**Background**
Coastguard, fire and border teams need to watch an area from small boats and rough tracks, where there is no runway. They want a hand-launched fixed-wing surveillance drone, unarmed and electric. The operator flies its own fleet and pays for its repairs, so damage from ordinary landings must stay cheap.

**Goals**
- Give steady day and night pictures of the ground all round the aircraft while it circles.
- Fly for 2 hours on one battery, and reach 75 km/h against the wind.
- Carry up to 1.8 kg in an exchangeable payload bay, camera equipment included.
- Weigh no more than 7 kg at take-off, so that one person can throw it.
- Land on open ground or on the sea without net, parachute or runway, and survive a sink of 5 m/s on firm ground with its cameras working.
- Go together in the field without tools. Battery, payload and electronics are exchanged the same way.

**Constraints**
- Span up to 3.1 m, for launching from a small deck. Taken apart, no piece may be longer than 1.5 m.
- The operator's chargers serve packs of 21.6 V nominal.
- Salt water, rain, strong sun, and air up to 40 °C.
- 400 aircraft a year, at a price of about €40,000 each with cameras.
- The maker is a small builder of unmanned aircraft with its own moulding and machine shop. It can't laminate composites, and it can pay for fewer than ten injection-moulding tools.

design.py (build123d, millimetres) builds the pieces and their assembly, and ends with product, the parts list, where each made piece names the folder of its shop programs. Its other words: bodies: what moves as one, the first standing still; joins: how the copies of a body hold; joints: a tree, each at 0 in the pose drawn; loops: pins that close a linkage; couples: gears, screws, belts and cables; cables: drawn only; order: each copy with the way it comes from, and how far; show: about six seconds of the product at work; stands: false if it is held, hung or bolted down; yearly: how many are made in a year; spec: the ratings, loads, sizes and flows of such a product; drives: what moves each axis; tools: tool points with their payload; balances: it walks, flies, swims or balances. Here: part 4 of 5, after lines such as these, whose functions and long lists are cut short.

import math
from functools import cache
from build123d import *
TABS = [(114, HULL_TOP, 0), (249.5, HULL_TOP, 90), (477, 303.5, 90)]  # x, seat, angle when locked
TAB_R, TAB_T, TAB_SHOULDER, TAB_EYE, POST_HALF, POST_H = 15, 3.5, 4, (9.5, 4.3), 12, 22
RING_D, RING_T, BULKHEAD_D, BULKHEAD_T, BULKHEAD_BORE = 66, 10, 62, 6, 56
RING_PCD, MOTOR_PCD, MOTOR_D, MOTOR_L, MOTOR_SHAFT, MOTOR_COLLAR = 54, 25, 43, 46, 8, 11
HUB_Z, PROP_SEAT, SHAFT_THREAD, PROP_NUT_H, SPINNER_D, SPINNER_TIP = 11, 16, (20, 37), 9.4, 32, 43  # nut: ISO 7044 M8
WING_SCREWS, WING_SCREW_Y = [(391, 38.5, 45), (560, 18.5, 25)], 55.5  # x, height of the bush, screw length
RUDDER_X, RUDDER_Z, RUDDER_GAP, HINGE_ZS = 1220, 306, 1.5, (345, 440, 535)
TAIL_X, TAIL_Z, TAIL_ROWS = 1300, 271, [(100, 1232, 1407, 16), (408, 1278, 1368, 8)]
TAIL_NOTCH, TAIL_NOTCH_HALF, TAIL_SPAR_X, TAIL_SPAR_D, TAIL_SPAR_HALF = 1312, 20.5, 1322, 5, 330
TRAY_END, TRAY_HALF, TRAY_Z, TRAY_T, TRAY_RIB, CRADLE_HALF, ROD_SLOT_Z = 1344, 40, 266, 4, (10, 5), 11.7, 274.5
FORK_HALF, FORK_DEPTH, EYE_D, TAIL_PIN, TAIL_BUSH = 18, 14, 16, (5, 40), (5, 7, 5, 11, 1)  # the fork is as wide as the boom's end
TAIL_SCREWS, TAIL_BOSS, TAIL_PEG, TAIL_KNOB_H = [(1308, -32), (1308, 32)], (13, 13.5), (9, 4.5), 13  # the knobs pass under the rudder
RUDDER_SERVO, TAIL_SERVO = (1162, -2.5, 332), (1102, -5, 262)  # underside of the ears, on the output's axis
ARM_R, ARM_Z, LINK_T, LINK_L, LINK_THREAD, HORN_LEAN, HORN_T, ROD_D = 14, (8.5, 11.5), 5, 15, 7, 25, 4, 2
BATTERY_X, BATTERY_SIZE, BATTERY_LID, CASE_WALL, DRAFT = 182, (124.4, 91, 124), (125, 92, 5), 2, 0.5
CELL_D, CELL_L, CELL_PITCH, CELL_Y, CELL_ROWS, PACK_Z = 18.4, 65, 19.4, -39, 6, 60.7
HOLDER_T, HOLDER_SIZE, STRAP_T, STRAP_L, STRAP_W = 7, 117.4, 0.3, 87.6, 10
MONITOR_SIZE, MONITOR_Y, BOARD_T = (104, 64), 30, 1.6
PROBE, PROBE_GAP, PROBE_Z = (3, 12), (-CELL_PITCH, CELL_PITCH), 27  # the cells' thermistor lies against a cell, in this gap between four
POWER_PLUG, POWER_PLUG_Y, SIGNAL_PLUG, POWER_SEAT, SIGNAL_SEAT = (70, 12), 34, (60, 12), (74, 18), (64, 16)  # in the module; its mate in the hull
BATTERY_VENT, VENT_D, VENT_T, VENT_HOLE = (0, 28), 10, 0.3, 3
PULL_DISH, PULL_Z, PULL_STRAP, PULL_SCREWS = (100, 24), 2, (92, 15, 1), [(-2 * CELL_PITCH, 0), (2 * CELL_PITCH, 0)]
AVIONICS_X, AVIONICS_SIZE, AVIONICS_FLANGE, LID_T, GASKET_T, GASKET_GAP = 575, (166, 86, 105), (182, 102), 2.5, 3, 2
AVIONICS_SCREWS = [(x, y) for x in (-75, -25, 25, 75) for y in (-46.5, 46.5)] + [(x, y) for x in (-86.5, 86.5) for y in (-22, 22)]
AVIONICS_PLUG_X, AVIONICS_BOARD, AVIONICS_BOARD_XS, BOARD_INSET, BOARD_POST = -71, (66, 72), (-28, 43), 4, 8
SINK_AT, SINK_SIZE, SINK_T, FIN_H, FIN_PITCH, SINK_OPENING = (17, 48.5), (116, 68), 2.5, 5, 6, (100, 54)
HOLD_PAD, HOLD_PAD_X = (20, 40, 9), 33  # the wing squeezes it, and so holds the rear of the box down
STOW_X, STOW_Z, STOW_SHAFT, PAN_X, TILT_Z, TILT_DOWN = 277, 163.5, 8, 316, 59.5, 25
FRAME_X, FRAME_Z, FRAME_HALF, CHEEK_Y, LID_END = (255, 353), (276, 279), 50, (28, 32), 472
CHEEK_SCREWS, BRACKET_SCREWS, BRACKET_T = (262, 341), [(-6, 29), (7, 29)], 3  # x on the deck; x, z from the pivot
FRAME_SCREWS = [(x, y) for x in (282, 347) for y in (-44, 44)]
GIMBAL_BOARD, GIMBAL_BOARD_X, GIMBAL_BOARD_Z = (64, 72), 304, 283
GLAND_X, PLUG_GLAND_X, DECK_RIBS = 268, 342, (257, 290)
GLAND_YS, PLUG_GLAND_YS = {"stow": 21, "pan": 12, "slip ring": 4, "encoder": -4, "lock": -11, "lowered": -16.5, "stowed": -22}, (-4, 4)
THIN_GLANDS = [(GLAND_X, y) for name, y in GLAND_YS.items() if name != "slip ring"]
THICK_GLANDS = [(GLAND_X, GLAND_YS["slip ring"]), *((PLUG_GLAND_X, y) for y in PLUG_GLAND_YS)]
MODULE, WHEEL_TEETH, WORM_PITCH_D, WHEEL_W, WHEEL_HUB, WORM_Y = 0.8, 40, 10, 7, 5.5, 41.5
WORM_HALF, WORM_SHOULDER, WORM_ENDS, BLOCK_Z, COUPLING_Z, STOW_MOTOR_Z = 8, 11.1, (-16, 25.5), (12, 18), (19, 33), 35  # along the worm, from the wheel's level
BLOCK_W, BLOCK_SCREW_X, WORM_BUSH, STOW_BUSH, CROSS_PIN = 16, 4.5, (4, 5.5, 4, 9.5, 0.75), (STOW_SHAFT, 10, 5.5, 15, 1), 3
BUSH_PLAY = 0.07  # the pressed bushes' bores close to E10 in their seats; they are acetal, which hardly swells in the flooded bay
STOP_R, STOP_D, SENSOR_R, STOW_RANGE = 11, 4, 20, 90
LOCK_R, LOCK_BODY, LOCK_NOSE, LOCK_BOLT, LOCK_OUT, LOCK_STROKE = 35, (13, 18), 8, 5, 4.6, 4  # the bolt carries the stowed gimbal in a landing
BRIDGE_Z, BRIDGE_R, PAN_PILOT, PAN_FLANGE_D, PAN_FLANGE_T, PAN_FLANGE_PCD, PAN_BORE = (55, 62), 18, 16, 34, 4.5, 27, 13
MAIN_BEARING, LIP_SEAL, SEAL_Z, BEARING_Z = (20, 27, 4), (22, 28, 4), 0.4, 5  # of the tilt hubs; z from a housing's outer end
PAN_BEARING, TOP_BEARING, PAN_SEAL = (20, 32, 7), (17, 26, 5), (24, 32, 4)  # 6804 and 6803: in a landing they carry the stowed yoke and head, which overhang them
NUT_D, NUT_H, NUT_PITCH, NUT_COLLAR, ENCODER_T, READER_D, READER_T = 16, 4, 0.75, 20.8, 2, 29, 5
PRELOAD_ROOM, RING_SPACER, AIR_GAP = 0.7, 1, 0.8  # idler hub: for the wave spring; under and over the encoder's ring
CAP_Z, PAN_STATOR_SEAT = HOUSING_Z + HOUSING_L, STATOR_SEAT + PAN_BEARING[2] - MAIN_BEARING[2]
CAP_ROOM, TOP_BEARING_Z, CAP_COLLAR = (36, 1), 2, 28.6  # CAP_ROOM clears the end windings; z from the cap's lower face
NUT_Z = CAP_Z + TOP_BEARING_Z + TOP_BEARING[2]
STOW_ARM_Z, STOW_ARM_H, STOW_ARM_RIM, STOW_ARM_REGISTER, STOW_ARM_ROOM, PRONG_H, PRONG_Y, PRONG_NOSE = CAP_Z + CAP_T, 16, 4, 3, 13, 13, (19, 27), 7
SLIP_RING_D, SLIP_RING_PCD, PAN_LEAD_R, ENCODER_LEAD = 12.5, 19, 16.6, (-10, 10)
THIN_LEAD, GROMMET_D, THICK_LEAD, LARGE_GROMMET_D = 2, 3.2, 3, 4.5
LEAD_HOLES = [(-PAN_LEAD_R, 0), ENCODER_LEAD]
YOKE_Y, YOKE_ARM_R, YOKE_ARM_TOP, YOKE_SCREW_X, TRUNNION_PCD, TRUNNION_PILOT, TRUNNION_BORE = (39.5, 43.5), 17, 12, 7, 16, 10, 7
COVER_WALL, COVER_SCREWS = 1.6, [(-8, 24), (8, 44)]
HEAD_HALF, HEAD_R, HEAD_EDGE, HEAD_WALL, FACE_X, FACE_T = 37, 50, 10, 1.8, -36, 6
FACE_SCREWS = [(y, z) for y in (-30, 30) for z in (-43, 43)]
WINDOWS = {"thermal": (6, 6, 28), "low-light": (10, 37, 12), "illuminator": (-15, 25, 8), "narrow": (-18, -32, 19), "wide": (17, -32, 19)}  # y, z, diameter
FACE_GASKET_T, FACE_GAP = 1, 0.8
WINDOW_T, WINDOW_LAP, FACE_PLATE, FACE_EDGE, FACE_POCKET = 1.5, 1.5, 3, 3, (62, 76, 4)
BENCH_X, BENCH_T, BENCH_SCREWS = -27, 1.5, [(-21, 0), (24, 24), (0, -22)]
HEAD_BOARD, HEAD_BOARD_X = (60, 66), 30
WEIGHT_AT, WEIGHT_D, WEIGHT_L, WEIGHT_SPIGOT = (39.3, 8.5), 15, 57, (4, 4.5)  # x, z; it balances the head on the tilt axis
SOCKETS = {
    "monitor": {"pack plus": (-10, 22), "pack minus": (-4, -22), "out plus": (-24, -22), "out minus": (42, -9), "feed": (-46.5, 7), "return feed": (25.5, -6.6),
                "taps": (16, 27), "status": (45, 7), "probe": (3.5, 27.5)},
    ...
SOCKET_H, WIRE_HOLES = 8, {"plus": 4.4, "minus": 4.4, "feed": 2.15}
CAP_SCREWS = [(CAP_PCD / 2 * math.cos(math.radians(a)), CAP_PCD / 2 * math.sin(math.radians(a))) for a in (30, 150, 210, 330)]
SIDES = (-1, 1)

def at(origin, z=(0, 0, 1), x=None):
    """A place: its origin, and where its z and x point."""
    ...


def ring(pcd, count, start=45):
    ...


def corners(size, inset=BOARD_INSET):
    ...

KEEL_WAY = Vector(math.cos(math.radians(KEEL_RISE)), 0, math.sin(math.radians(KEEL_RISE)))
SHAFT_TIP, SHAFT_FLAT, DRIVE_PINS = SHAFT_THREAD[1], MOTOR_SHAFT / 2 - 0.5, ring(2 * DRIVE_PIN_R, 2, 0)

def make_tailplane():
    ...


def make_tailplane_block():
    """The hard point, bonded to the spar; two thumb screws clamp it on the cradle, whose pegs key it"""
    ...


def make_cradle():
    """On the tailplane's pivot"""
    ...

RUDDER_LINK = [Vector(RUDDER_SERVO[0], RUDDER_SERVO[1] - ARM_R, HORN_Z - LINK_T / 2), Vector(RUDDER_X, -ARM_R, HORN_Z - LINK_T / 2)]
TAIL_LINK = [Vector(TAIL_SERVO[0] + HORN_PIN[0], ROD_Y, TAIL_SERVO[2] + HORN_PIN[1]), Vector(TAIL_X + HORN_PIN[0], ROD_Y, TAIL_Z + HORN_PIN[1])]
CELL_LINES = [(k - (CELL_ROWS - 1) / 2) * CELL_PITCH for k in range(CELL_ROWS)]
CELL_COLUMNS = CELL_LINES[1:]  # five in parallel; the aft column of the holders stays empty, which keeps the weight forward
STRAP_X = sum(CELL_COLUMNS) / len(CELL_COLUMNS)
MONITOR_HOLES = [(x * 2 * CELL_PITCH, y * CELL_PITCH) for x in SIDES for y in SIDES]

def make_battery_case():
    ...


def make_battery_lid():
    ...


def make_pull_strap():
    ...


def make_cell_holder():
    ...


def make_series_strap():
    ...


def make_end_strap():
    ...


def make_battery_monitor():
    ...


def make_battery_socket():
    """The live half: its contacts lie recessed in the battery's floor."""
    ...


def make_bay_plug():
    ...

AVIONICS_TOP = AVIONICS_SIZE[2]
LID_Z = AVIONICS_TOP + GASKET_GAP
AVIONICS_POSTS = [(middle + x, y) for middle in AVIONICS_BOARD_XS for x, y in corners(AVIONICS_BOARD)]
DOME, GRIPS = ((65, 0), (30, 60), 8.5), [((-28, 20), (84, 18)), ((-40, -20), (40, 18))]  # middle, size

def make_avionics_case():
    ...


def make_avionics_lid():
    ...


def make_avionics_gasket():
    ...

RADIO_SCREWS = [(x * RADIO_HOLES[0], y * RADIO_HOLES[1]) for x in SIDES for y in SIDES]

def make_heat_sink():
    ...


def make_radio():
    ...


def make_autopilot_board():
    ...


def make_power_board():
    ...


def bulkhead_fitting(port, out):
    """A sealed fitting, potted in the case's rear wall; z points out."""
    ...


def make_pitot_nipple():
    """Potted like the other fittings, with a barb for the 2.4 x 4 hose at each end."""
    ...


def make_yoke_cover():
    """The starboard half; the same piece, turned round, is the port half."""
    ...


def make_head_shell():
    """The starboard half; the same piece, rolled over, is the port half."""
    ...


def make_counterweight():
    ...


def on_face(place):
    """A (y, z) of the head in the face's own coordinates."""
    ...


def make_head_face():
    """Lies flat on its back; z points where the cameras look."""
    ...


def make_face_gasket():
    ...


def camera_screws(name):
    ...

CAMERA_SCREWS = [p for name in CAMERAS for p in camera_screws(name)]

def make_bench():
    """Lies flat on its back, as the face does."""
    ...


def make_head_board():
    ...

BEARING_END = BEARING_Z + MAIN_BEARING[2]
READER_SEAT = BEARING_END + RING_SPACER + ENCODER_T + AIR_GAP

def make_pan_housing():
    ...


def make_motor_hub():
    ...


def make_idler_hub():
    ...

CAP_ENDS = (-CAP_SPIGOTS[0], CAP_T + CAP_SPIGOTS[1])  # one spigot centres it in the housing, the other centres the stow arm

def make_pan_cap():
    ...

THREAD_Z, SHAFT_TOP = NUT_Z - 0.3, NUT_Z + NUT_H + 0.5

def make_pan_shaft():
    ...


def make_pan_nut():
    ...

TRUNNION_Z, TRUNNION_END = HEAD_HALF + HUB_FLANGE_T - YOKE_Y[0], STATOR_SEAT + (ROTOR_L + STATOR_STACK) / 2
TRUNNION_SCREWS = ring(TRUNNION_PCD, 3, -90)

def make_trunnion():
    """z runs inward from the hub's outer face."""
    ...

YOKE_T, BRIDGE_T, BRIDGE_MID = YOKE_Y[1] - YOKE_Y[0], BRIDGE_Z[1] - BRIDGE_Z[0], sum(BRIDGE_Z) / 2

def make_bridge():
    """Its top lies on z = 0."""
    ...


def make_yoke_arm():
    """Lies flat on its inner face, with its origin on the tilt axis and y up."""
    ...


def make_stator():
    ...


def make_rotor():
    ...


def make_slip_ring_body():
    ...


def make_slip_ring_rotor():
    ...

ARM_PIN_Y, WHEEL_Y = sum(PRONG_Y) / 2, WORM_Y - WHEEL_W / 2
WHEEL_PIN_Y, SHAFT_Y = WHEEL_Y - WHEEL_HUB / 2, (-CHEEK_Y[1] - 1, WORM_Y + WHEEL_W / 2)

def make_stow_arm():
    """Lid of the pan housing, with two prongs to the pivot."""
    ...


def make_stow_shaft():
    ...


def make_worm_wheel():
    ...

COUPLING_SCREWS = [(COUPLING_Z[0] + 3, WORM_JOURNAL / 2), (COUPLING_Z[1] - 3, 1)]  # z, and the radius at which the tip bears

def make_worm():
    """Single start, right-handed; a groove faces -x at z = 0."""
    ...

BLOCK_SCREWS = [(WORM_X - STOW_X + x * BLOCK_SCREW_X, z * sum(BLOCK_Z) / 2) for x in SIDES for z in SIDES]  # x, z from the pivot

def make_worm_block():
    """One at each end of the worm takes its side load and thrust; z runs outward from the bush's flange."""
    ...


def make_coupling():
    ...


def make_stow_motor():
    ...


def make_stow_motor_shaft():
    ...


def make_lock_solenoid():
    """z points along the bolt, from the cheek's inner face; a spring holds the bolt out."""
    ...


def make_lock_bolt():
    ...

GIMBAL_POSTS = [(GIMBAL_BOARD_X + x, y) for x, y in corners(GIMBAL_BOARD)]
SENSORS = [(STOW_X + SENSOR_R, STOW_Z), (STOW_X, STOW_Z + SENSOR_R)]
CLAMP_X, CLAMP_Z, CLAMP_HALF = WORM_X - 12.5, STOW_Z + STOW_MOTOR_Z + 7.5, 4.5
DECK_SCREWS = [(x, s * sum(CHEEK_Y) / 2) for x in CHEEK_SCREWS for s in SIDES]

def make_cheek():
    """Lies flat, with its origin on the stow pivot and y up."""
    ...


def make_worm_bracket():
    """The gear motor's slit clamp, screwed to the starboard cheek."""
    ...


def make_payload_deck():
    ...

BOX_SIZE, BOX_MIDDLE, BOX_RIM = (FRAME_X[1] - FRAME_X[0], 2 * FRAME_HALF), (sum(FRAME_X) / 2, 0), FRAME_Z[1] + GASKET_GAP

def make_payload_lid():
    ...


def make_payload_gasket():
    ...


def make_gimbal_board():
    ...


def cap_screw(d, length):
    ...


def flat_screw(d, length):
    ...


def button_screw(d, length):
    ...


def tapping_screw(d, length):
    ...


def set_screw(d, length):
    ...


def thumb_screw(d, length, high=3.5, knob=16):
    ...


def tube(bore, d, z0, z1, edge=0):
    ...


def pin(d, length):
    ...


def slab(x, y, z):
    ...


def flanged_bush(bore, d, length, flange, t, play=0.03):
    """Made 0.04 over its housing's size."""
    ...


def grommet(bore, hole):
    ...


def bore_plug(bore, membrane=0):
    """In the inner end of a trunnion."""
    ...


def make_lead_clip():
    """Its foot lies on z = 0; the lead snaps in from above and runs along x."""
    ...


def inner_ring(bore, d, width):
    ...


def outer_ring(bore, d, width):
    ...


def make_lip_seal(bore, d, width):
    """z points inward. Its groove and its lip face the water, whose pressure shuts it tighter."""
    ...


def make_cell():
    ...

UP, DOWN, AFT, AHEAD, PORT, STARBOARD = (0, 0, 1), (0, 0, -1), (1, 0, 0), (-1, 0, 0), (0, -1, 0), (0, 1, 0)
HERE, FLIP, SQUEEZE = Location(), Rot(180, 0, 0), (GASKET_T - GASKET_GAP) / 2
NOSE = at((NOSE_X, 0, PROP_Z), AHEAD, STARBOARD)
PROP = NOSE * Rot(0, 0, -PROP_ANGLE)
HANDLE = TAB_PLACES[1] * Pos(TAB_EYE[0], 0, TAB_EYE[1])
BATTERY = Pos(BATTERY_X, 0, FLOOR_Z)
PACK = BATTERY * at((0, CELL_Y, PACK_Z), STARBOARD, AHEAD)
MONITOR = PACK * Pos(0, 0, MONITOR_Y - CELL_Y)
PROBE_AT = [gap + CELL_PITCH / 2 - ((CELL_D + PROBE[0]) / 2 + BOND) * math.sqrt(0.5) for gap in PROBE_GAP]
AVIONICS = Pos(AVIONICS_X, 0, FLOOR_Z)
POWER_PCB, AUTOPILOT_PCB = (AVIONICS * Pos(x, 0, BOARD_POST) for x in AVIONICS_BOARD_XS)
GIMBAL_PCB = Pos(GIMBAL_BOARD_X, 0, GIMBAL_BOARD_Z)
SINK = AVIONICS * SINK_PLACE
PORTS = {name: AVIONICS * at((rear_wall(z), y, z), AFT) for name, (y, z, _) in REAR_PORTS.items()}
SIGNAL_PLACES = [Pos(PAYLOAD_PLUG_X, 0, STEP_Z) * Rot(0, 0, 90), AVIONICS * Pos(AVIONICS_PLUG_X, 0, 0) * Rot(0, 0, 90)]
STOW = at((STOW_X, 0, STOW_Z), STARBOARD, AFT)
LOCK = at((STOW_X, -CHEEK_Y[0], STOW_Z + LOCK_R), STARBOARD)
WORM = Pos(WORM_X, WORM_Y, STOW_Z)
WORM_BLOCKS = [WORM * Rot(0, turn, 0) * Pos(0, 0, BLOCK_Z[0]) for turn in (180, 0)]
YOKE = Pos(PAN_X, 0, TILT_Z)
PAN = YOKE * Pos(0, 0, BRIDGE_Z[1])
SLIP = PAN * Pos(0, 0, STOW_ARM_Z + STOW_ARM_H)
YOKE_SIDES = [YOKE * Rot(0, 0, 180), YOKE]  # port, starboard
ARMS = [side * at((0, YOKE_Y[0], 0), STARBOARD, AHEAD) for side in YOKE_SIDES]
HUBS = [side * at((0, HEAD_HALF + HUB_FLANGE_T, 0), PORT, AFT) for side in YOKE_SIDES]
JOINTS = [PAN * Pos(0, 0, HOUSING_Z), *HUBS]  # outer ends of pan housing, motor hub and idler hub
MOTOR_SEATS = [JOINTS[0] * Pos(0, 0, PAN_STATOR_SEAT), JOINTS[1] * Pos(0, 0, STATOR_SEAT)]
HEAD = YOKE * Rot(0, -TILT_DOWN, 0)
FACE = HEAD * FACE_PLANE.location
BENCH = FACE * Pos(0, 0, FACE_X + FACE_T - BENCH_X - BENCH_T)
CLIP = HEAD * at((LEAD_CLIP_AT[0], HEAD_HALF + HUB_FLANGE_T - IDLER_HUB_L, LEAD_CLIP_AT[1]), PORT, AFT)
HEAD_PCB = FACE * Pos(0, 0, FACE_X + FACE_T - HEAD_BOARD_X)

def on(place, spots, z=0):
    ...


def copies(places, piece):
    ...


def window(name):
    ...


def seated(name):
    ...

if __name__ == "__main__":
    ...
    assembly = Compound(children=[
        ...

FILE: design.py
        *copies([at((TAIL_X, s * FORK_HALF, TAIL_Z), (0, s, 0)) for s in SIDES], flanged_bush(*TAIL_BUSH)),  # Tail bush
        at((TAIL_X, -TAIL_PIN[1] / 2, TAIL_Z), STARBOARD) * pin(*TAIL_PIN),  # Tail pin
        Pos(TAIL_X, 0, TAIL_Z) * make_cradle(),  # Cradle
        HERE * make_tailplane(),  # Tailplane
        at((TAIL_SPAR_X, -TAIL_SPAR_HALF, TAIL_Z), STARBOARD) * pin(TAIL_SPAR_D, 2 * TAIL_SPAR_HALF),  # Tailplane spar
        HERE * make_tailplane_block(),  # Tailplane block
        *copies([Pos(*p, TRAY_Z + TAIL_PEG[1]) for p in TAIL_SCREWS], tube(4, 5, -6, 0)),  # Tailplane insert
        *copies([Pos(*p, TRAY_Z + TAIL_BOSS[1]) for p in TAIL_SCREWS], thumb_screw(4, 16, TAIL_KNOB_H)),  # Tailplane screw

        BATTERY * make_battery_case(),  # Battery case
        BATTERY * Pos(0, 0, BATTERY_SIZE[2]) * make_battery_lid(),  # Battery lid
        BATTERY * Pos(*BATTERY_VENT, BATTERY_SIZE[2] + BATTERY_LID[2] - CASE_WALL - VENT_T) * pin(VENT_D, VENT_T),  # Battery vent
        BATTERY * Pos(0, 0, BATTERY_SIZE[2] + PULL_Z) * make_pull_strap(),  # Pull strap
        *copies(on(BATTERY, PULL_SCREWS, BATTERY_SIZE[2] + PULL_Z + PULL_STRAP[2]), tapping_screw(2.2, 6.5)),  # Strap screw
        BATTERY * Pos(0, POWER_PLUG_Y, 0) * make_battery_socket(),  # Battery socket
        *copies([PACK * Pos(0, 0, z) for z in (1, CELL_L - 1 - HOLDER_T)], make_cell_holder()),  # Cell holder
        *copies([PACK * (Pos(x, y, CELL_L) * FLIP if k % 2 else Pos(x, y, 0)) for k, y in enumerate(CELL_LINES) for x in CELL_COLUMNS], make_cell()),  # Cell
        *copies([PACK * Pos(STRAP_X, (k - 2) * CELL_PITCH, -STRAP_T if k % 2 else CELL_L) for k in range(CELL_ROWS - 1)], make_series_strap()),  # Series strap
        *copies([PACK * Pos(STRAP_X, y, -STRAP_T) for y in (CELL_LINES[0], CELL_LINES[-1])], make_end_strap()),  # End strap
        PACK * Pos(*PROBE_AT, PROBE_Z) * pin(*PROBE),  # Cell thermistor
        MONITOR * make_battery_monitor(),  # Battery monitor
        *copies(on(MONITOR, MONITOR_HOLES, BOARD_T), tapping_screw(2.2, 6.5)),  # Monitor screw

        AVIONICS * make_avionics_case(),  # Avionics case
        AVIONICS * Pos(0, 0, AVIONICS_TOP - SQUEEZE) * make_avionics_gasket(),  # Avionics gasket
        AVIONICS * Pos(0, 0, LID_Z) * make_avionics_lid(),  # Avionics lid
        *copies(on(AVIONICS, AVIONICS_SCREWS, LID_Z + LID_T), tapping_screw(2.2, 9.5)),  # Avionics screw
        AVIONICS * Pos(HOLD_PAD_X, 0, LID_Z + LID_T) * slab(*HOLD_PAD),  # Hold pad
        *copies(SIGNAL_PLACES, make_bay_plug()),  # Bay plug
        POWER_PCB * make_power_board(),  # Power board
        AUTOPILOT_PCB * make_autopilot_board(),  # Autopilot board
        *copies(on(AVIONICS, AVIONICS_POSTS, BOARD_POST + BOARD_T), tapping_screw(2.2, 6.5)),  # Board screw
        SINK * make_heat_sink(),  # Heat sink
        SINK * make_radio(),  # Radio
        *copies(on(SINK, RADIO_SCREWS, SINK_T), button_screw(3, 8)),  # Radio screw
        AVIONICS * Pos(*DOME[0], LID_Z + DOME[2] - 6.5) * slab(22, 22, 7),  # Satellite receiver
        PORTS["tail"] * bulkhead_fitting("tail", 12),  # Tail connector
        PORTS["antenna"] * bulkhead_fitting("antenna", 10),  # Antenna connector
        PORTS["pitot"] * make_pitot_nipple(),  # Pitot nipple
        PORTS["vent"] * bulkhead_fitting("vent", 4),  # Vent

        HERE * make_payload_deck(),  # Payload deck
        *copies([at((STOW_X, y, STOW_Z), PORT, AFT) for y in (-CHEEK_Y[0], CHEEK_Y[1])], make_cheek()),  # Cheek
        *copies(on(HERE, DECK_SCREWS, FRAME_Z[1]), cap_screw(2, 8)),  # Deck screw
        HERE * make_worm_bracket(),  # Worm bracket
        *copies([at((STOW_X + x, CHEEK_Y[1] + BRACKET_T, STOW_Z + z), STARBOARD) for x, z in BRACKET_SCREWS], button_screw(2.5, 6)),  # Bracket screw
        Pos(*BOX_MIDDLE, FRAME_Z[1] - SQUEEZE) * make_payload_gasket(),  # Payload gasket
        HERE * make_payload_lid(),  # Payload lid
        *copies(on(HERE, FRAME_SCREWS, BOX_RIM + 2), tapping_screw(2.2, 9.5)),  # Payload screw
        GIMBAL_PCB * make_gimbal_board(),  # Gimbal board
        *copies(on(HERE, GIMBAL_POSTS, GIMBAL_BOARD_Z + BOARD_T), tapping_screw(2.2, 6.5)),  # Gimbal board screw
        *copies([at((STOW_X, s * CHEEK_Y[0], STOW_Z), (0, -s, 0)) for s in SIDES], flanged_bush(*STOW_BUSH, BUSH_PLAY)),  # Stow bush
        *copies([at((x, -CHEEK_Y[0], z), PORT) for x, z in SENSORS], pin(5, 12)),  # End sensor
        LOCK * make_lock_solenoid(),  # Lock solenoid
        LOCK * make_lock_bolt(),  # Lock bolt
        *copies(WORM_BLOCKS, make_worm_block()),  # Worm block
        *copies([at((STOW_X + x, CHEEK_Y[0], STOW_Z + z), PORT) for x, z in BLOCK_SCREWS], flat_screw(2.5, 10)),  # Block screw
        *copies([p * FLIP for p in WORM_BLOCKS], flanged_bush(*WORM_BUSH, BUSH_PLAY)),  # Worm bush
        WORM * make_worm(),  # Worm
        WORM * make_coupling(),  # Coupling
        *copies([WORM * at((0, r + 3, z), STARBOARD) for z, r in COUPLING_SCREWS], set_screw(2.5, 3)),  # Worm set screw
        WORM * Pos(0, 0, STOW_MOTOR_Z) * make_stow_motor(),  # Stow motor
        WORM * Pos(0, 0, STOW_MOTOR_Z) * make_stow_motor_shaft(),  # Stow motor shaft
        at((CLAMP_X, WORM_Y + CLAMP_HALF, CLAMP_Z), STARBOARD) * tapping_screw(2.2, 9.5),  # Clamp screw
        STOW * make_stow_shaft(),  # Stow shaft
        STOW * Pos(0, 0, WHEEL_Y) * make_worm_wheel(),  # Worm wheel
        *copies([Pos(STOW_X, y, STOW_Z) for y in (ARM_PIN_Y, WHEEL_PIN_Y)], tube(1.8, CROSS_PIN + 0.04, -6, 6)),  # Cross pin
        PAN * Pos(0, 0, STOW_ARM_Z) * make_stow_arm(),  # Stow arm
        at((STOW_X + STOP_R, -PRONG_Y[0] - 1, STOW_Z), PORT) * tube(2.4, STOP_D + 0.04, 0, 12, 0.3),  # Stop pin
        at((SENSORS[0][0], 2.1 - PRONG_Y[1], STOW_Z), PORT) * pin(4, 2),  # Stow magnet

        JOINTS[0] * make_pan_housing(),  # Pan housing
        JOINTS[1] * make_motor_hub(),  # Motor hub
        JOINTS[2] * make_idler_hub(),  # Idler hub
        JOINTS[0] * Pos(0, 0, SEAL_Z) * make_lip_seal(*PAN_SEAL),  # Pan seal
        JOINTS[0] * Pos(0, 0, BEARING_Z) * outer_ring(*PAN_BEARING),  # Pan bearing outer
        JOINTS[0] * Pos(0, 0, BEARING_Z) * inner_ring(*PAN_BEARING),  # Pan bearing inner
        *copies([p * Pos(0, 0, SEAL_Z) for p in HUBS], make_lip_seal(*LIP_SEAL)),  # Lip seal
        *copies([p * Pos(0, 0, BEARING_Z) for p in HUBS], outer_ring(*MAIN_BEARING)),  # Main bearing outer
        *copies([p * Pos(0, 0, BEARING_Z) for p in HUBS], inner_ring(*MAIN_BEARING)),  # Main bearing inner
        JOINTS[2] * Pos(0, 0, BEARING_END) * tube(23.5, MAIN_BEARING[1] - 0.2, -0.2, PRELOAD_ROOM),  # Preload spring
        JOINTS[2] * Pos(0, 0, BEARING_END) * tube(MAIN_BEARING[0] + 0.05, 22, 0, RING_SPACER),  # Ring spacer
        *copies(MOTOR_SEATS, make_stator()),  # Gimbal stator
        *copies(MOTOR_SEATS, make_rotor()),  # Gimbal rotor
        *copies([PAN * Pos(0, 0, NUT_Z + NUT_H - ENCODER_T), JOINTS[2] * Pos(0, 0, BEARING_END + RING_SPACER)], tube(MAIN_BEARING[0] + 0.05, 25, 0, ENCODER_T)),  # Encoder ring
        *copies([PAN * Pos(0, 0, STOW_ARM_Z + STOW_ARM_ROOM - READER_T), JOINTS[2] * Pos(0, 0, READER_SEAT)], tube(18, READER_D, 0, READER_T, 0.2)),  # Encoder reader
        PAN * make_pan_shaft(),  # Pan shaft
        PAN * Pos(0, 0, CAP_Z) * make_pan_cap(),  # Pan cap
        PAN * Pos(0, 0, CAP_Z + TOP_BEARING_Z) * outer_ring(*TOP_BEARING),  # Top bearing outer
        PAN * Pos(0, 0, CAP_Z + TOP_BEARING_Z) * inner_ring(*TOP_BEARING),  # Top bearing inner
        PAN * Pos(0, 0, NUT_Z) * make_pan_nut(),  # Pan nut
        *copies(on(PAN, CAP_SCREWS, STOW_ARM_Z + STOW_ARM_RIM), cap_screw(2.5, 12)),  # Pan screw
        SLIP * make_slip_ring_body(),  # Slip ring body
        SLIP * make_slip_ring_rotor(),  # Slip ring rotor
        SLIP * tube(4.8, PAN_BORE + 0.3, -26.8, -21.8, 0.6),  # Rotor boot
        *copies(on(SLIP, ring(SLIP_RING_PCD, 2, 90), 1.5), cap_screw(2, 4)),  # Slip ring screw
        *copies([*on(SLIP, LEAD_HOLES), PAN * Pos(*LEAD_HOLES[0], CAP_Z + CAP_ENDS[1]), *on(HERE, THIN_GLANDS, FRAME_Z[1])], grommet(THIN_LEAD, GROMMET_D)),  # Grommet
        *copies(on(HERE, THICK_GLANDS, FRAME_Z[1]), grommet(THICK_LEAD, LARGE_GROMMET_D)),  # Large grommet
        PAN * make_bridge(),  # Bridge
        *copies([p * FLIP for p in on(PAN, ring(PAN_FLANGE_PCD, 4), 2.7 - BRIDGE_T)], cap_screw(2.5, 8)),  # Bridge screw
        *copies(ARMS, make_yoke_arm()),  # Yoke arm
        *copies([p * Pos(s * YOKE_SCREW_X, BRIDGE_MID, YOKE_T) for p in ARMS for s in SIDES], flat_screw(2.5, 10)),  # Arm screw
        *copies(HUBS, make_trunnion()),  # Trunnion
        HUBS[0] * Pos(0, 0, TRUNNION_END) * bore_plug(4, VENT_T),  # Head vent
        HUBS[1] * Pos(0, 0, TRUNNION_END) * bore_plug(THICK_LEAD),  # Lead seal
        CLIP * make_lead_clip(),  # Lead clip
        *copies([q for p in ARMS for q in on(p, TRUNNION_SCREWS, YOKE_T)], flat_screw(2, 8)),  # Trunnion screw
        *copies(YOKE_SIDES, make_yoke_cover()),  # Yoke cover
        *copies([p * at((x, YOKE_Y[1] + 3, z), STARBOARD) for p in YOKE_SIDES for x, z in COVER_SCREWS], button_screw(2.5, 6)),  # Cover screw

        *copies([HEAD * FLIP, HEAD], make_head_shell()),  # Head shell
        HEAD * at((WEIGHT_AT[0], 0, WEIGHT_AT[1]), STARBOARD) * make_counterweight(),  # Counterweight
        *copies(on(FACE, FACE_SCREWS), tube(2.5, 3.5, -4, 0)),  # Head insert
        FACE * Pos(0, 0, 0.1 - FACE_GASKET_T) * make_face_gasket(),  # Face gasket
        FACE * make_head_face(),  # Head face
        *copies(on(FACE, FACE_SCREWS, FACE_T - 3), cap_screw(2.5, 8)),  # Face screw
        window("thermal"),  # Thermal window
        window("low-light"),  # Low light window
        window("illuminator"),  # Illuminator window
        *copies(on(FACE, [on_face(WINDOWS[n][:2]) for n in ("narrow", "wide")], FACE_T - WINDOW_T - 0.3), pin(WINDOWS["wide"][2], WINDOW_T)),  # Daylight window
        BENCH * make_bench(),  # Bench
        *copies(on(BENCH, map(on_face, BENCH_SCREWS), BENCH_T), tube(2.2, 4, 0, BENCH_X - FACE_X - FACE_T)),  # Bench spacer
        *copies([p * FLIP for p in on(BENCH, map(on_face, BENCH_SCREWS))], cap_screw(2, 8)),  # Bench screw
        seated("thermal"),  # Thermal camera
        seated("low-light"),  # Low light camera
        seated("illuminator"),  # Illuminator
        seated("narrow"),  # Narrow camera
        seated("wide"),  # Wide camera
        *copies(on(BENCH, map(on_face, CAMERA_SCREWS), BENCH_T), cap_screw(2, 5)),  # Camera screw
        HEAD_PCB * make_head_board(),  # Head board
        *copies(on(HEAD_PCB, corners(HEAD_BOARD), BOARD_T), tapping_screw(2.2, 6.5)),  # Head board screw
    ])


# ---------------------------------------------------------------- product

GREY, BLACK, ANODISED, STEEL = "#a0a09c plastic", "#1e1e20 plastic", "black anodised aluminium", "stainless steel"
ALUMINIUM, STAINLESS, A4 = "aluminium 6061-T6", "stainless steel 303", "stainless steel 316"

MADE = [
    ("foam", GREY, "Hull port, Hull starboard, Centre lower shell, Centre upper shell, Port lower shell, Port upper shell, "
                   "Starboard lower shell, Starboard upper shell, Fin, Rudder, Tailplane"),  # rigid polyurethane
    ("foam", BLACK, "Front pad, Rear pad"),  # soft closed-cell EVA, 0.25 MPa when squeezed by 40 per cent
    ("PA12", GREY, "Cowl, Spinner, Nose frame, Tab post, Front wing bush, Rear wing bush, Tail block, Cradle, Tailplane block, Servo hatch, Worm bracket"),
    ("PA12", BLACK, "Tab, Saddle block, Latch, Pitot block, Rudder horn, Servo mount, Cell holder, Battery tray, Avionics tray, Front seat, Rear seat"),
    ("PC", GREY, "Battery case, Battery lid, Avionics case, Avionics lid, Payload deck, Payload lid, Yoke cover, Head shell"),
    (ALUMINIUM, ANODISED, "Motor mount, Propeller hub, Stow arm, Pan housing, Pan cap, Pan shaft, Pan nut, Bridge, Yoke arm, Trunnion"),
    (ALUMINIUM, "aluminium", "Cheek, Worm block, Bench, Motor hub, Idler hub"),
    (ALUMINIUM, "#a0a09c paint", "Head face"),
    ("aluminium 6063-T6", ANODISED, "Heat sink"),
    (STAINLESS, STEEL, "Stow shaft"),
    ("stainless steel 420", STEEL, "Worm"),
    ("stainless steel 420", "nickel", "Joiner"),
    (A4, STEEL, "Pitot tube"),
    ("stainless steel 304", STEEL, "Rudder rod, Tailplane rod, Tab handle"),
    ("phosphor bronze", "bronze", "Worm wheel"),
    ("brass C360", "brass", "Counterweight"),
    ("phenolic laminate", GREY, "Joint rib, Panel rib"),
    ("nickel silver", "nickel", "Series strap, End strap"),
    ("silicone", "black rubber", "Face gasket"),
    ("foam", "black rubber", "Avionics gasket, Payload gasket"),  # closed-cell EPDM
    ("FR4", "green", "Battery monitor, Power board, Autopilot board, Gimbal board, Head board")]
STANDARD = {"INSERT M3x6": "Tab insert, Mount insert, Controller insert", "INSERT M4x6": "Saddle insert, Tailplane insert", "INSERT M2.5x4": "Head insert", "INSERT M2x4": "Servo insert",
            "MAGNET 4x2": "Stow magnet, Park magnet"}
FASTENERS = {  # all stainless; steel screws in metal threads go in with medium thread locker, which also parts them from the aluminium
    "ISO7380 M2.5x6": "Cover screw, Bracket screw", "ISO10642 M3x10": "Mount screw, Motor screw", "ISO10642 M2.5x10": "Arm screw, Block screw", "ISO10642 M2x8": "Trunnion screw",
    "ISO4026 M3x8": "Hub set screw", "ISO4026 M2.5x3": "Worm set screw", "ISO4762 M3x8": "Spinner screw, Controller screw", "ISO4762 M2.5x12": "Pan screw",
    "ISO4762 M2.5x8": "Bridge screw, Face screw", "ISO4762 M2x8": "Link screw, Hatch screw, Bench screw", "ISO4762 M2x6": "Servo screw", "ISO4762 M2x5": "Camera screw",
    "ISO4762 M2x4": "Slip ring screw", "ISO4762 M2x12": "Horn screw", "ISO10511 M2": "Horn nut", "ISO4032 M2": "Rod nut",
    "TAPPING 2.9x9.5": "Cowl screw", "TAPPING 2.2x9.5": "Avionics screw, Payload screw, Clamp screw",
    "TAPPING 2.2x6.5": "Strap screw, Monitor screw, Board screw, Gimbal board screw, Head board screw", "ISO2338 5x40": "Tail pin"}
PITCHES = {2: 0.4, 2.5: 0.45, 3: 0.5, 4: 0.7, MOTOR_SHAFT: 1.25, NUT_D: NUT_PITCH}


def thread(d, start, end, male=False):
    return {"male": male, "d": d, "pitch": PITCHES[d], "from": list(start), "to": list(end)}


def tapped(d, spots, z):
    return [thread(d, (*p, z[0]), (*p, z[1])) for p in spots]


def unit(name, finish, grams, material="steel", threads=()):
    return {"bought": name, "finish": finish, "material": material, "grams": grams, **({"threads": list(threads)} if threads else {})}


def nylon_screw(d, length, high=3.5, grams=1.5):
    return unit(f"nylon thumb screw M{d}x{length}, knob 16 x {high}", BLACK, grams, "PA6", [thread(d, (0, 0, 0), (0, 0, -length), male=True)])


def sealing_screw(head, d, length, grams):
    return unit(f"stainless self-sealing {head} screw M{d}x{length}, O-ring under the head", STEEL, grams, A4, [thread(d, (0, 0, 0), (0, 0, -length), male=True)])


def camera_unit(name, text, grams):
    y, z, _ = WINDOWS[name]
    return unit(text, BLACK, grams, "aluminium", tapped(2, [on_face((p[0] - y, p[1] - z)) for p in camera_screws(name)], (0, -5)))


OUTRUNNER, TORQUE_MOTOR = "brushless outrunner motor 43 mm 400 KV 22 V 900 W, M8 shaft", "frameless torque motor 38 x 6, 12 V 0.07 N m"
SERVO, GEAR_MOTOR = "waterproof bus servo 6 V 1.5 N m, 25-tooth arm", "sealed planetary gear motor 16 mm 12 V 240 rpm 0.1 N m"
ENCODER, SLIP_RING = "absolute magnetic ring encoder 29 mm 5 V", "sealed slip ring capsule 12.5 mm, 6 ways 2 A, jacketed leads"
MAIN_RACE, PAN_RACE, TOP_RACE = "stainless thin-section ball bearing 6704 20x27x4", "stainless thin-section ball bearing 6804 20x32x7", "stainless thin-section ball bearing 6803 17x26x5"
BALL_LINK, HINGE, CARBON = "ball link M2", "pinned nylon hinge 26 x 14", "carbon fibre"
SOLENOID = "sealed locking solenoid 13 x 18, 12 V 18 W at 10 % duty, hardened bolt 5 mm, stroke 4"
HALL_SWITCH = unit("potted Hall switch 5 x 12, 5 V", BLACK, 1, "epoxy")
MEMBRANE = unit("self-adhesive membrane vent 10 mm", GREY, 0.05, "PET")  # a PTFE membrane on a polyester backing, which carries the adhesive
BOUGHT = {
    "Motor stator": unit(OUTRUNNER, "copper", 150, threads=tapped(3, ring(MOTOR_PCD, 4, 0), (BULKHEAD_T, BULKHEAD_T - 6.5))),
    "Motor rotor": unit(OUTRUNNER, ANODISED, 115, threads=[thread(MOTOR_SHAFT, (0, 0, SHAFT_TIP), (0, 0, SHAFT_THREAD[0]), male=True), *tapped(3, [(0, 0)], (SHAFT_TIP, SHAFT_TIP - 7.5))]),
    "Motor controller": unit("potted brushless speed controller 6S 60 A, opto-isolated throttle, with propeller parking input", BLACK, 45, "epoxy"),
    "Propeller": unit("propeller 15 x 10 with two drive holes, carbon-filled nylon", BLACK, 40, "PA6"),
    "Battery socket": unit("sealed blind-mate socket, 10 ways 20 A, floating contacts", BLACK, 15, "PBT"), "Battery plug": unit("sealed blind-mate plug, 10 ways 20 A", BLACK, 18, "PBT"),
    "Bay socket": unit("sealed blind-mate socket, 10 ways 7.5 A, floating contacts", BLACK, 12, "PBT"), "Bay plug": unit("sealed shrouded blind-mate plug, 10 ways 7.5 A", BLACK, 13, "PBT"),
    "Cell": unit("lithium-ion cell 18650, 3.6 V 3.5 Ah, 10 A", "#3a7050 plastic", 48),
    "Antenna": unit("potted sleeve dipole antenna 6 x 206, L band", BLACK, 8, "epoxy"),
    "Radio": unit("digital data link radio 12 V 6 W", "aluminium", 70, "aluminium", tapped(3, RADIO_SCREWS, (0, -7))),
    "Satellite receiver": unit("satellite receiver with patch antenna and compass 5 V 0.3 W", "#d8d0c0 plastic", 12, "ceramic"),
    "Tail connector": unit("sealed panel connector M12, 5 ways 4 A", "nickel", 12, "brass"), "Antenna connector": unit("sealed SMA bulkhead connector", "gold", 4, "brass"),
    "Pitot nipple": unit("bulkhead hose nipple, two barbs for 2.4 mm bore", "brass", 2, "brass"), "Vent": unit("water-repellent membrane vent 6 mm", BLACK, 1, "PA6"),
    "Centre spar": unit("carbon tube 16 x 12 x 1040", BLACK, 138, CARBON), "Outer spar": unit("carbon tube 14 x 12 x 600", BLACK, 36, CARBON),
    "Fin spar": unit("carbon tube 8 x 6 x 302", BLACK, 10, CARBON), "Tailplane spar": unit("carbon rod 5 x 660", BLACK, 20, CARBON),
    "Rod sleeve": unit("carbon tube 4 x 2 x 156", BLACK, 2.2, CARBON),
    "Upper longeron": unit("carbon strip 10 x 2 x 926", BLACK, 28, CARBON), "Lower longeron": unit("carbon strip 10 x 2 x 700", BLACK, 21, CARBON),
    "Sill bar": unit("square carbon tube 5 x 5 x 200", BLACK, 5.5, CARBON), "Keel tube": unit("carbon tube 10 x 8 x 585", BLACK, 25, CARBON),
    "Wing pin": unit("stainless bullet-nose dowel 4 x 20", STEEL, 1.7, "stainless steel"),
    "Hold pad": unit("self-adhesive closed-cell pad 20 x 40 x 9", "black rubber", 1, "foam"),
    "Preload spring": unit("bearing preload wave spring for a 27 mm bore, 15 N", STEEL, 0.3, "stainless spring steel 301") | {"flexible": True},
    "Ring spacer": unit("shim ring 20 x 22 x 1", STEEL, 0.5, "stainless steel"),
    "Tab washer": unit("light wave spring washer 4.2 x 7, 20 N", STEEL, 0.05, "stainless spring steel 301") | {"flexible": True},
    "Tab screw": unit("stainless low-head shoulder screw 4 x 4, M3", STEEL, 1.2, A4, [thread(3, (0, 0, -TAB_SHOULDER), (0, 0, -TAB_SHOULDER - 5), male=True)]),
    "Propeller nut": unit("stainless all-metal flange lock nut M8", STEEL, 9, A4, tapped(MOTOR_SHAFT, [(0, 0)], (0, PROP_NUT_H))),
    "Deck screw": sealing_screw("socket cap", 2, 8, 0.4), "Radio screw": sealing_screw("button head", 3, 8, 0.6),
    "Grommet": unit("sealing grommet 2 x 3.2", "black rubber", 0.05, "rubber NBR"), "Large grommet": unit("sealing grommet 3 x 4.5", "black rubber", 0.08, "rubber NBR"),
    "Rotor boot": unit("rubber drive bush 5 x 13 x 5", "black rubber", 0.7, "rubber NBR"),
    "Head vent": unit("push-in water-repellent membrane vent for a 7 mm bore", "black rubber", 0.4, "rubber NBR"),  # it breathes through the port trunnion, under the yoke's cover
    "Lead seal": unit("single-lead seal 3 x 7", "black rubber", 0.4, "rubber NBR"), "Lead clip": unit("bond-on cable clip for 3 mm", BLACK, 0.2, "PA6"),
    "Pull strap": unit("stiffened pull loop 15 x 105 with eyelets", GREY, 2, "webbing"),
    "Battery vent": MEMBRANE, "Wing vent": MEMBRANE,
    "Cell thermistor": unit("potted NTC thermistor 10 k, 3 x 12, with lead", BLACK, 0.5, "epoxy"),
    "Front wing screw": nylon_screw(4, WING_SCREWS[0][2]), "Rear wing screw": nylon_screw(4, WING_SCREWS[1][2]), "Tailplane screw": nylon_screw(4, 16, TAIL_KNOB_H, 2.5),
    "Fin leaf": unit(HINGE, GREY, 0.3, "PA6"), "Rudder leaf": unit(HINGE, GREY, 0.3, "PA6"),
    "Servo case": unit(SERVO, BLACK, 36, "aluminium"), "Servo output": unit(SERVO, ANODISED, 3, "aluminium", tapped(2, [(ARM_R, 0)], ARM_Z[::-1])),
    "Link socket": unit(BALL_LINK, BLACK, 0.3, "PA6", [thread(ROD_D, (LINK_L, 0, 0), (LINK_L - LINK_THREAD - 1, 0, 0))]), "Link ball": unit(BALL_LINK, "brass", 0.4, "brass"),
    "Tail bush": unit("flanged plain bush 5 x 7 x 5, flange 11, plastic", BLACK, 0.2, "PA6"), "Worm bush": unit("flanged plain bush 4 x 5.5 x 4, flange 9.5, acetal", BLACK, 0.1, "POM"),
    "Stow bush": unit("flanged plain bush 8 x 10 x 5.5, flange 15, acetal", BLACK, 0.4, "POM"),
    "End sensor": HALL_SWITCH, "Park sensor": HALL_SWITCH, "Lock solenoid": unit(SOLENOID, STEEL, 13), "Lock bolt": unit(SOLENOID, STEEL, 2.5),
    "Drive pin": unit("stainless spring pin 2x8", STEEL, 0.1, "stainless steel"),
    "Cross pin": unit("stainless spring pin 3x12", STEEL, 0.4, "stainless steel"), "Stop pin": unit("stainless spring pin 4x12", STEEL, 0.8, "stainless steel"),
    "Coupling": unit("Oldham coupling 10 x 14, bores 3 and 4, 0.5 N m", "aluminium", 2.5, "aluminium", [thread(2.5, (0, 5, z), (0, 1, z)) for z, _ in COUPLING_SCREWS]),
    "Stow motor": unit(GEAR_MOTOR, STEEL, 42), "Stow motor shaft": unit(GEAR_MOTOR, STEEL, 1),
    "Gimbal stator": unit(TORQUE_MOTOR, "copper", 42), "Gimbal rotor": unit(TORQUE_MOTOR, STEEL, 13),
    "Lip seal": unit("low-friction lip seal 22x28x4 NBR", "black rubber", 0.6, "rubber NBR"), "Pan seal": unit("low-friction lip seal 24x32x4 NBR", "black rubber", 0.9, "rubber NBR"),
    "Main bearing outer": unit(MAIN_RACE, STEEL, 3.5), "Main bearing inner": unit(MAIN_RACE, STEEL, 2.4),
    "Pan bearing outer": unit(PAN_RACE, STEEL, 11.5), "Pan bearing inner": unit(PAN_RACE, STEEL, 6.5),
    "Top bearing outer": unit(TOP_RACE, STEEL, 5), "Top bearing inner": unit(TOP_RACE, STEEL, 3),
    "Encoder ring": unit(ENCODER, "dark grey plastic", 2), "Encoder reader": unit(ENCODER, "green", 3, "FR4"),
    "Slip ring body": unit(SLIP_RING, BLACK, 7, "PC"), "Slip ring rotor": unit(SLIP_RING, BLACK, 2, "PC"),
    "Thermal window": unit("germanium window 28 x 1.5", "#202428 plastic", 5, "glass"),
    "Low light window": unit("coated glass window 12 x 1.5", "#181c24 plastic", 0.4, "glass"),
    "Illuminator window": unit("infrared filter window 8 x 1.5", "#181c24 plastic", 0.2, "glass"), "Daylight window": unit("coated glass window 19 x 1.5", "#181c24 plastic", 1, "glass"),
    "Bench spacer": unit("spacer sleeve 2.2x4x3", "aluminium", 0.1, "aluminium"),
    "Thermal camera": camera_unit("thermal", "thermal camera module 640 x 512, 5 V 1 W", 30), "Low light camera": camera_unit("low-light", "low-light camera module 5 V 0.5 W", 8),
    "Illuminator": camera_unit("illuminator", "infrared illuminator module 5 V 0.5 W", 3), "Narrow camera": camera_unit("narrow", "daylight camera module, narrow lens, 5 V 0.6 W", 28),
    "Wide camera": camera_unit("wide", "daylight camera module, wide lens, 5 V 0.6 W", 15)}
PIECES = {name: {"folder": name.lower().replace(" ", "_"), "material": material, "finish": finish} for material, finish, text in MADE for name in text.split(", ")}
PIECES |= {name: {"bought": size} for size, text in STANDARD.items() for name in text.split(", ")} | BOUGHT
PIECES |= {name: {"bought": size, "material": A4, "finish": STEEL} for size, text in FASTENERS.items() for name in text.split(", ")}
PIECES["Pan shaft"]["threads"] = [thread(NUT_D, (0, 0, SHAFT_TOP), (0, 0, THREAD_Z + 1.3), male=True)]
PIECES["Pan nut"]["threads"] = tapped(NUT_D, [(0, 0)], (0, NUT_H))


def c(text):
    """Copies: "Pin" is Pin-1, "Pin 2" is Pin-2 and "Pin 1..4" all four."""
    found = []
    for item in text.split(", "):
        name, _, last = item.rpartition(" ")
        name, last = (name, last) if last[0].isdigit() else (item, "1")
        found += [f"{name}-{k}" for k in range(int(last.split("..")[0]), int(last.split("..")[-1]) + 1)]
    return found


def joined(how, text, base):
    return [[one, other, how] for one in c(text) for other in c(base)]


def xyz(vector):
    return [round(v, 3) for v in Vector(vector)]


def spot(place, *point):
    return xyz((place * Pos(*point)).position)


def way(place, *direction):
    return xyz((place * Pos(*direction)).position - place.position)


def joint(name, on_body, place, axis, span=None, **more):
    return {"name": name, "type": "hinge", "on": on_body, "moves": name, "at": xyz(place), "axis": xyz(axis), **({"range": list(span)} if span else {}), **more}


def drive(name, by, rated, peak, speed):
    return {"joint": name, "by": c(by), "rated": rated, "peak": peak, "speed": speed}


def put(text, side=None, travel=40, **more):
    return {"put": [text] if text[0] == "@" else c(text), **({"from": xyz(side), "travel": travel} if side else {}), **more}


def group(name, *steps):
    return {"group": name, "steps": list(steps)}


def lead(d, *runs, finish="black rubber"):
    """Each run: a body, the place that its points are given in, and the points."""
    return {"d": d, "finish": finish, "through": [[body, spot(place, *p)] for body, place, *points in runs for p in points]}


BOARDS = {"monitor": ("frame", MONITOR), "power": ("frame", POWER_PCB), "autopilot": ("frame", AUTOPILOT_PCB), "gimbal": ("frame", GIMBAL_PCB), "head": ("tilt", HEAD_PCB)}


def into(board_name, socket, dx=0, dy=0):
    """The run down into a socket."""
    x, y = SOCKETS[board_name][socket]
    return *BOARDS[board_name], (x + dx, y + dy, BOARD_T + SOCKET_H), (x + dx, y + dy, BOARD_T)


def out_of(board_name, socket, dy=0):
    body, place, above, seat = into(board_name, socket, dy=dy)
    return body, place, seat, above


def over_the_edge(socket, gland):
    """From a socket of the gimbal board down through its grommet in the deck."""
    y = GLAND_YS[gland]
    return out_of("gimbal", socket), ("frame", HERE, (276, (y + SOCKETS["gimbal"][socket][1]) / 2, 298), (GLAND_X + 0.5, y, 291), (GLAND_X, y, 281), (GLAND_X, y, 270))


def slack(centre, r, start, turns, drift):
    """A service loop in x and z, from the angle start; it drifts along y."""
    (x, y, z), count = centre, round(8 * abs(turns))
    angles = [math.radians(start + 360 * turns * k / count) for k in range(count + 1)]
    return [(x + r * math.cos(a), y + drift * k / count, z + r * math.sin(a)) for k, a in enumerate(angles)]


WINGS = list(zip((1, 2), ("Port", "Starboard"), SIDES))
HULL = "Hull port, Hull starboard"
LOOK, BEHIND, SINK_OUT = way(FACE, 0, 0, 1), way(FACE, 0, 0, -1), way(SINK, 0, 0, 1)
RUDDER_RANGE, TAIL_RANGE, TILT_RANGE = (-28, 28), (-15, 65), (TILT_DOWN - 90, TILT_DOWN + 10)

BODIES = {
    "frame": c(HULL),
    "propeller": c("Motor rotor, Park magnet 1..2, Propeller hub, Hub set screw, Drive pin 1..2, Propeller, Propeller nut, Spinner, Spinner screw"),
    "stow": c("Stow shaft, Worm wheel, Cross pin 1..2, Stow arm, Stop pin, Stow magnet, Pan housing, Pan seal, Pan bearing outer, Gimbal stator, Encoder reader, "
              "Pan cap, Top bearing outer, Pan screw 1..4, Slip ring body, Slip ring screw 1..2, Grommet 1..3"),
    "lock": c("Lock bolt"),
    "worm": c("Worm, Coupling, Worm set screw 1..2, Stow motor shaft"),
    "pan": c("Pan shaft, Pan bearing inner, Main bearing inner 1..2, Top bearing inner, Gimbal rotor 1..2, Encoder ring 1..2, Ring spacer, Pan nut, Slip ring rotor, Rotor boot, Bridge, Bridge screw 1..4, "
             "Yoke arm 1..2, Arm screw 1..4, Trunnion 1..2, Head vent, Lead seal, Trunnion screw 1..6, Yoke cover 1..2, Cover screw 1..4"),
    "tilt": c("Head shell 1..2, Counterweight, Motor hub, Idler hub, Lead clip, Preload spring, Lip seal 1..2, Main bearing outer 1..2, Gimbal stator 2, Encoder reader 2, Head insert 1..4, Face gasket, Head face, "
              "Face screw 1..4, Thermal window, Low light window, Illuminator window, Daylight window 1..2, Bench, Bench spacer 1..3, Bench screw 1..3, Thermal camera, "
              "Low light camera, Illuminator, Narrow camera, Wide camera, Camera screw 1..6, Head board, Head board screw 1..4"),
    "rudder": c("Rudder, Rudder leaf 1..3, Rudder horn, Link ball 2, Horn screw, Horn nut"),
    "rudder servo": c("Servo output, Link ball, Link screw"),
    "rudder rod": c("Rudder rod, Link socket 1..2, Rod nut 1..2"),
    "tailplane": c("Cradle, Tail pin, Tailplane, Tailplane spar, Tailplane block, Tailplane insert 1..2, Tailplane screw 1..2, Link ball 4, Horn screw 2, Horn nut 2"),
    "tailplane servo": c("Servo output 2, Link ball 3, Link screw 2"),
    "tailplane rod": c("Tailplane rod, Rod sleeve, Link socket 3..4, Rod nut 3..4"),
    **{f"tab {k}": c(f"Tab {k}") for k in (1, 2, 3)},
    "handle": c("Tab handle")}

# Brass inserts are melted into their holes and hold by their knurl
# Thin-section bearings are bonded with retaining compound against their shoulders, as a press would pinch them; only the idler's outer ring slides, under its spring.
# The flanges of the pan unit and of the slip ring are laid in liquid gasket, and the head's seam is sealed by its glue.
JOINS = [
    *joined("glue", "Hull port", "Hull starboard"),
    *(j for k, name, _ in WINGS for j in joined("overmould", f"Hull {name.lower()}", f"Upper longeron {k}, Lower longeron {k}, Sill bar {k}")
      + joined("glue", f"Saddle block {k}, Saddle block {k + 2}", f"Hull {name.lower()}, Upper longeron {k}")),
    *joined("glue", "Front pad, Rear pad, Tab post 1..3, Nose frame, Tail block, Fin, Fin spar, Keel tube, Battery tray, Avionics tray, Front seat, Rear seat", HULL),
    *joined("glue", "Servo mount 2", "Hull port"), *joined("glue", "Keel tube", "Tail block"),
    *joined("glue", "Battery plug", "Battery tray"), *joined("glue", "Bay socket 1", "Rear seat"), *joined("glue", "Bay socket 2", "Avionics tray"),
    *joined("press", "Controller insert 1..2, Mount insert 1..4", "Nose frame"), *joined("glue", "Park sensor", "Nose frame"),
    *joined("glue", "Park magnet 1..2", "Motor rotor"), *joined("press", "Drive pin 1..2", "Propeller hub"),
    *joined("press", "Servo insert 1..2", "Servo mount 1"), *joined("press", "Servo insert 3..4", "Servo mount 2"),
    *(j for k in (1, 2, 3) for j in joined("press", f"Tab insert {k}", f"Tab post {k}")),
    *(j for k in (1, 2, 3, 4) for j in joined("press", f"Saddle insert {k}", f"Saddle block {k}")),
    *joined("glue", "Centre upper shell, Centre spar, Joint rib 1..2, Latch 1..2, Front wing bush 1..2, Rear wing bush 1..2, Wing vent 3", "Centre lower shell"),
    *(j for k, name, _ in WINGS for j in joined("glue", f"{name} upper shell, Outer spar {k}, Panel rib {k}, Wing vent {k}", f"{name} lower shell")
      + joined("glue", f"Joiner {k}", f"Outer spar {k}") + joined("glue", f"Wing pin {k}", f"Panel rib {k}") + joined("snap", f"Panel rib {k}", f"Latch {k}")),
    *joined("overmould", "Fin", "Fin spar, Pitot tube, Antenna"), *joined("glue", "Pitot block, Fin leaf 1..3, Servo mount", "Fin"), *joined("glue", "Pitot tube", "Pitot block"),
    *joined("glue", "Rudder leaf 1..3, Rudder horn", "Rudder"), *joined("glue", "Rod sleeve", "Tailplane rod"),
    *joined("glue", "Tail bush 1..2", "Tail block"), *joined("glue", "Tail pin", "Cradle"), *joined("overmould", "Tailplane", "Tailplane spar"),
    *joined("glue", "Tailplane block", "Tailplane, Tailplane spar"), *joined("press", "Tailplane insert 1..2", "Cradle"),

    *joined("weld", "Battery lid", "Battery case"), *joined("glue", "Battery vent", "Battery lid"), *joined("glue", "Battery socket, Cell holder 1..2", "Battery case"),
    *joined("glue", "Battery socket", "Cell holder 2"), *joined("glue", "Cell 1..30", "Cell holder"), *joined("glue", "Cell thermistor", "Cell 22"),
    *(j for k in range(CELL_ROWS - 1) for j in joined("weld", f"Series strap {k + 1}", f"Cell {5 * k + 1}..{5 * k + 10}")),
    *joined("weld", "End strap 1", "Cell 1..5"), *joined("weld", "End strap 2", "Cell 26..30"),
    *joined("glue", "Bay plug 2, Heat sink, Tail connector, Antenna connector, Pitot nipple, Vent", "Avionics case"), *joined("glue", "Satellite receiver, Hold pad", "Avionics lid"),

    *joined("glue", "Bay plug", "Payload lid"), *joined("press", "Stow bush 1", "Cheek 1"), *joined("press", "Stow bush 2", "Cheek 2"), *joined("glue", "End sensor 1..2, Lock solenoid", "Cheek 1"),
    *joined("press", "Worm bush 1", "Worm block 1"), *joined("press", "Worm bush 2", "Worm block 2"), *joined("press", "Grommet 4..9, Large grommet 1..3", "Payload deck"),
    *joined("press", "Head vent", "Trunnion 1"), *joined("press", "Lead seal", "Trunnion 2"), *joined("clamp", "Stow motor", "Worm bracket"), *joined("press", "Cross pin 1..2", "Stow shaft"),
    *joined("press", "Stop pin, Grommet 1..2", "Stow arm"), *joined("glue", "Stow magnet, Encoder reader", "Stow arm"),
    *(j for k, hub in ((1, "Motor hub"), (2, "Idler hub")) for j in joined("press", f"Lip seal {k}", hub) + joined("glue", f"Main bearing inner {k}", f"Trunnion {k}")),
    *joined("press", "Pan seal", "Pan housing"), *joined("glue", "Pan bearing inner", "Pan shaft"),
    *joined("glue", "Pan bearing outer", "Pan housing"), *joined("glue", "Main bearing outer 1", "Motor hub"),
    *joined("glue", "Gimbal stator", "Pan housing"), *joined("glue", "Gimbal rotor", "Pan shaft"), *joined("press", "Rotor boot", "Slip ring rotor, Pan shaft"), *joined("glue", "Encoder ring", "Pan nut"),
    *joined("press", "Grommet 3", "Pan cap"), *joined("glue", "Top bearing outer", "Pan cap"), *joined("glue", "Top bearing inner", "Pan shaft"),  # cured under the nut's preload
    *joined("glue", "Gimbal stator 2", "Motor hub"), *joined("glue", "Gimbal rotor 2", "Trunnion 1"),
    *joined("glue", "Encoder reader 2, Lead clip", "Idler hub"), *joined("glue", "Encoder ring 2", "Trunnion 2"),
    *joined("glue", "Head shell 2, Counterweight, Motor hub", "Head shell 1"), *joined("glue", "Idler hub", "Head shell 2"),
    *joined("press", "Head insert 3..4", "Head shell 1"), *joined("press", "Head insert 1..2", "Head shell 2"),
    *joined("glue", "Thermal window, Low light window, Illuminator window, Daylight window 1..2", "Head face"), *joined("glue", "Low light camera, Illuminator", "Bench")]

# The gimbal's controller turns the pan axis straight ahead and levels the head before the arm moves, so that the face clears the bay's rear wall.
# It lowers the arm against its stop, which takes up the worm's backlash.
# It draws the lock's bolt while the arm comes up, lets it spring into the port prong, and backs the worm off, so that the bolt carries the landing:
# the bolt's play lets the arm turn 0.3 degrees, the worm's backlash and end float 1.6, so the teeth stand free. It lifts the arm off the bolt before it draws it again.
AXES = [
    joint("propeller", "frame", NOSE.position, AHEAD),
    joint("stow", "frame", STOW.position, PORT, (0, STOW_RANGE), after={"lock": LOCK_STROKE, "tilt": TILT_DOWN}), joint("worm", "frame", WORM.position, DOWN),
    joint("lock", "frame", LOCK.position, PORT, (0, LOCK_STROKE), type="slide"),
    joint("pan", "stow", PAN.position, UP), joint("tilt", "pan", YOKE.position, STARBOARD, TILT_RANGE),
    joint("rudder", "frame", (RUDDER_X, 0, HINGE_ZS[1]), UP, RUDDER_RANGE), joint("rudder servo", "frame", RUDDER_SERVO, UP),
    joint("rudder rod", "rudder servo", RUDDER_LINK[0], UP),
    joint("tailplane", "frame", (TAIL_X, 0, TAIL_Z), PORT, TAIL_RANGE), joint("tailplane servo", "frame", TAIL_SERVO, PORT),
    joint("tailplane rod", "tailplane servo", TAIL_LINK[0], PORT),
    *(joint(f"tab {k}", "frame", (x, 0, z), UP, (-locked, 180 - locked), holds_by=c(f"Tab washer {k}, Tab {k}")) for k, (x, z, locked) in enumerate(TABS, 1)),
    joint("handle", "tab 2", HANDLE.position, way(HANDLE, 0, -1, 0), slack=True)]


def pushrod_group(name, k, along, *more):
    return group(name, put(name), *more, put(f"Rod nut {k}", -along), put(f"Rod nut {k + 1}", along), put(f"Link socket {k}, Link ball {k}", -along), put(f"Link socket {k + 1}, Link ball {k + 1}", along))


def joint_steps(k, housing, shaft, out, *first, bearing="Main bearing", seal="Lip seal"):
    return [put(housing), *first, put(f"{bearing} outer {k}, {bearing} inner {k}", out), put(f"{seal} {k}", out), put(shaft, out, 60)]


ROD_WAY = (TAIL_LINK[1] - TAIL_LINK[0]).normalized()
# Hull halves, fin and tailplane are foamed round their inserts in the mould
# The fin is laid into the open hull, with its hose and its leads plugged on.
FIN_STEPS = [
    group("rudder servo", put("Servo mount"), put("Servo insert 1..2", DOWN), put("Servo case, Servo output", DOWN), put("Servo screw 1..2", DOWN)),
    pushrod_group("Rudder rod", 1, (RUDDER_LINK[1] - RUDDER_LINK[0]).normalized()),
    group("fin", put("Fin spar, Pitot tube, Antenna"), put("Fin", in_place="poured"), put("Pitot block", AHEAD),
          *(put(f"Fin leaf {k}, Rudder leaf {k}", AFT) for k in (1, 2, 3)), put("Rudder", AFT), put("Rudder horn", PORT),
          put("@rudder servo", PORT), put("@Rudder rod", PORT), put("Link screw, Horn screw", DOWN), put("Horn nut", UP, 10)),
    put("@fin", PORT, 80)]
HULL_STEPS = [
    put("Upper longeron 2, Lower longeron 2, Sill bar 2"), put("Hull starboard", in_place="poured"),
    put("Battery tray, Avionics tray, Front seat, Rear seat", PORT, 120), put("Battery plug, Bay socket 1..2", UP, 140),
    group("cradle", put("Cradle"), put("Tailplane insert 1..2", UP)),
    group("tail pivot", put("Tail block"), put("Tail bush 1", PORT), put("Tail bush 2", STARBOARD), put("@cradle", AFT), put("Tail pin", STARBOARD, 50), put("Keel tube", -KEEL_WAY, 70)),
    put("@tail pivot", PORT, 120), *FIN_STEPS,
    group("port side", put("Upper longeron 1, Lower longeron 1, Sill bar 1"), put("Hull port", in_place="poured"), put("Servo mount 2", STARBOARD), put("Servo insert 3..4", STARBOARD)),
    put("@port side", PORT, 150),
    put("Servo case 2, Servo output 2", STARBOARD, 70), pushrod_group("Tailplane rod", 3, ROD_WAY, put("Rod sleeve", ROD_WAY, 180)), put("@Tailplane rod", ROD_WAY, 280),
    put("Link screw 2, Horn screw 2", STARBOARD), put("Horn nut 2", PORT, 10), put("Servo hatch", STARBOARD), put("Hatch screw 1..2", STARBOARD),
    put("Front pad, Rear pad", DOWN, 100),
    put("Tab post 1..3, Saddle block 1..4", UP, 60), put("Tab insert 1..3, Saddle insert 1..4", UP)]
NOSE_STEPS = [
    group("controller", put("Nose frame"), put("Mount insert 1..4", AHEAD), put("Park sensor", AHEAD, 70), put("Controller insert 1..2", AHEAD, 15), put("Motor controller", DOWN, 60),
          put("Controller screw 1..2", AHEAD, 15)),
    put("@controller", UP, 120),
    group("motor", put("Motor mount"), put("Motor stator, Motor rotor", AFT, 50), put("Motor screw 1..4", AHEAD), put("Park magnet 1..2", AFT)), put("@motor", AHEAD, 70), put("Mount screw 1..4", AHEAD),
    put("Cowl", UP, 70), put("Cowl screw 1, Cowl screw 3", PORT), put("Cowl screw 2, Cowl screw 4", STARBOARD),
    group("hub", put("Propeller hub"), put("Drive pin 1..2", AHEAD)), put("@hub", AHEAD), put("Hub set screw", way(PROP, 0, 1, 0)), *(put(name, AHEAD) for name in ("Propeller", "Propeller nut", "Spinner", "Spinner screw"))]
BATTERY_STEPS = [
    group("pack", put("Cell holder 1"), put("Cell 1..30", STARBOARD), put("Cell thermistor", STARBOARD, 50), put("Cell holder 2", STARBOARD), put("Series strap 1, Series strap 3, Series strap 5", STARBOARD),
          put("Series strap 2, Series strap 4, End strap 1..2", PORT), put("Battery monitor", STARBOARD), put("Monitor screw 1..4", STARBOARD), put("Battery socket", STARBOARD)),
    group("battery cover", put("Battery lid"), put("Battery vent", DOWN), put("Pull strap", UP), put("Strap screw 1..2", UP)),
    group("battery", put("Battery case"), put("@pack", UP, 140), put("@battery cover", UP)), put("@battery", UP, 150)]
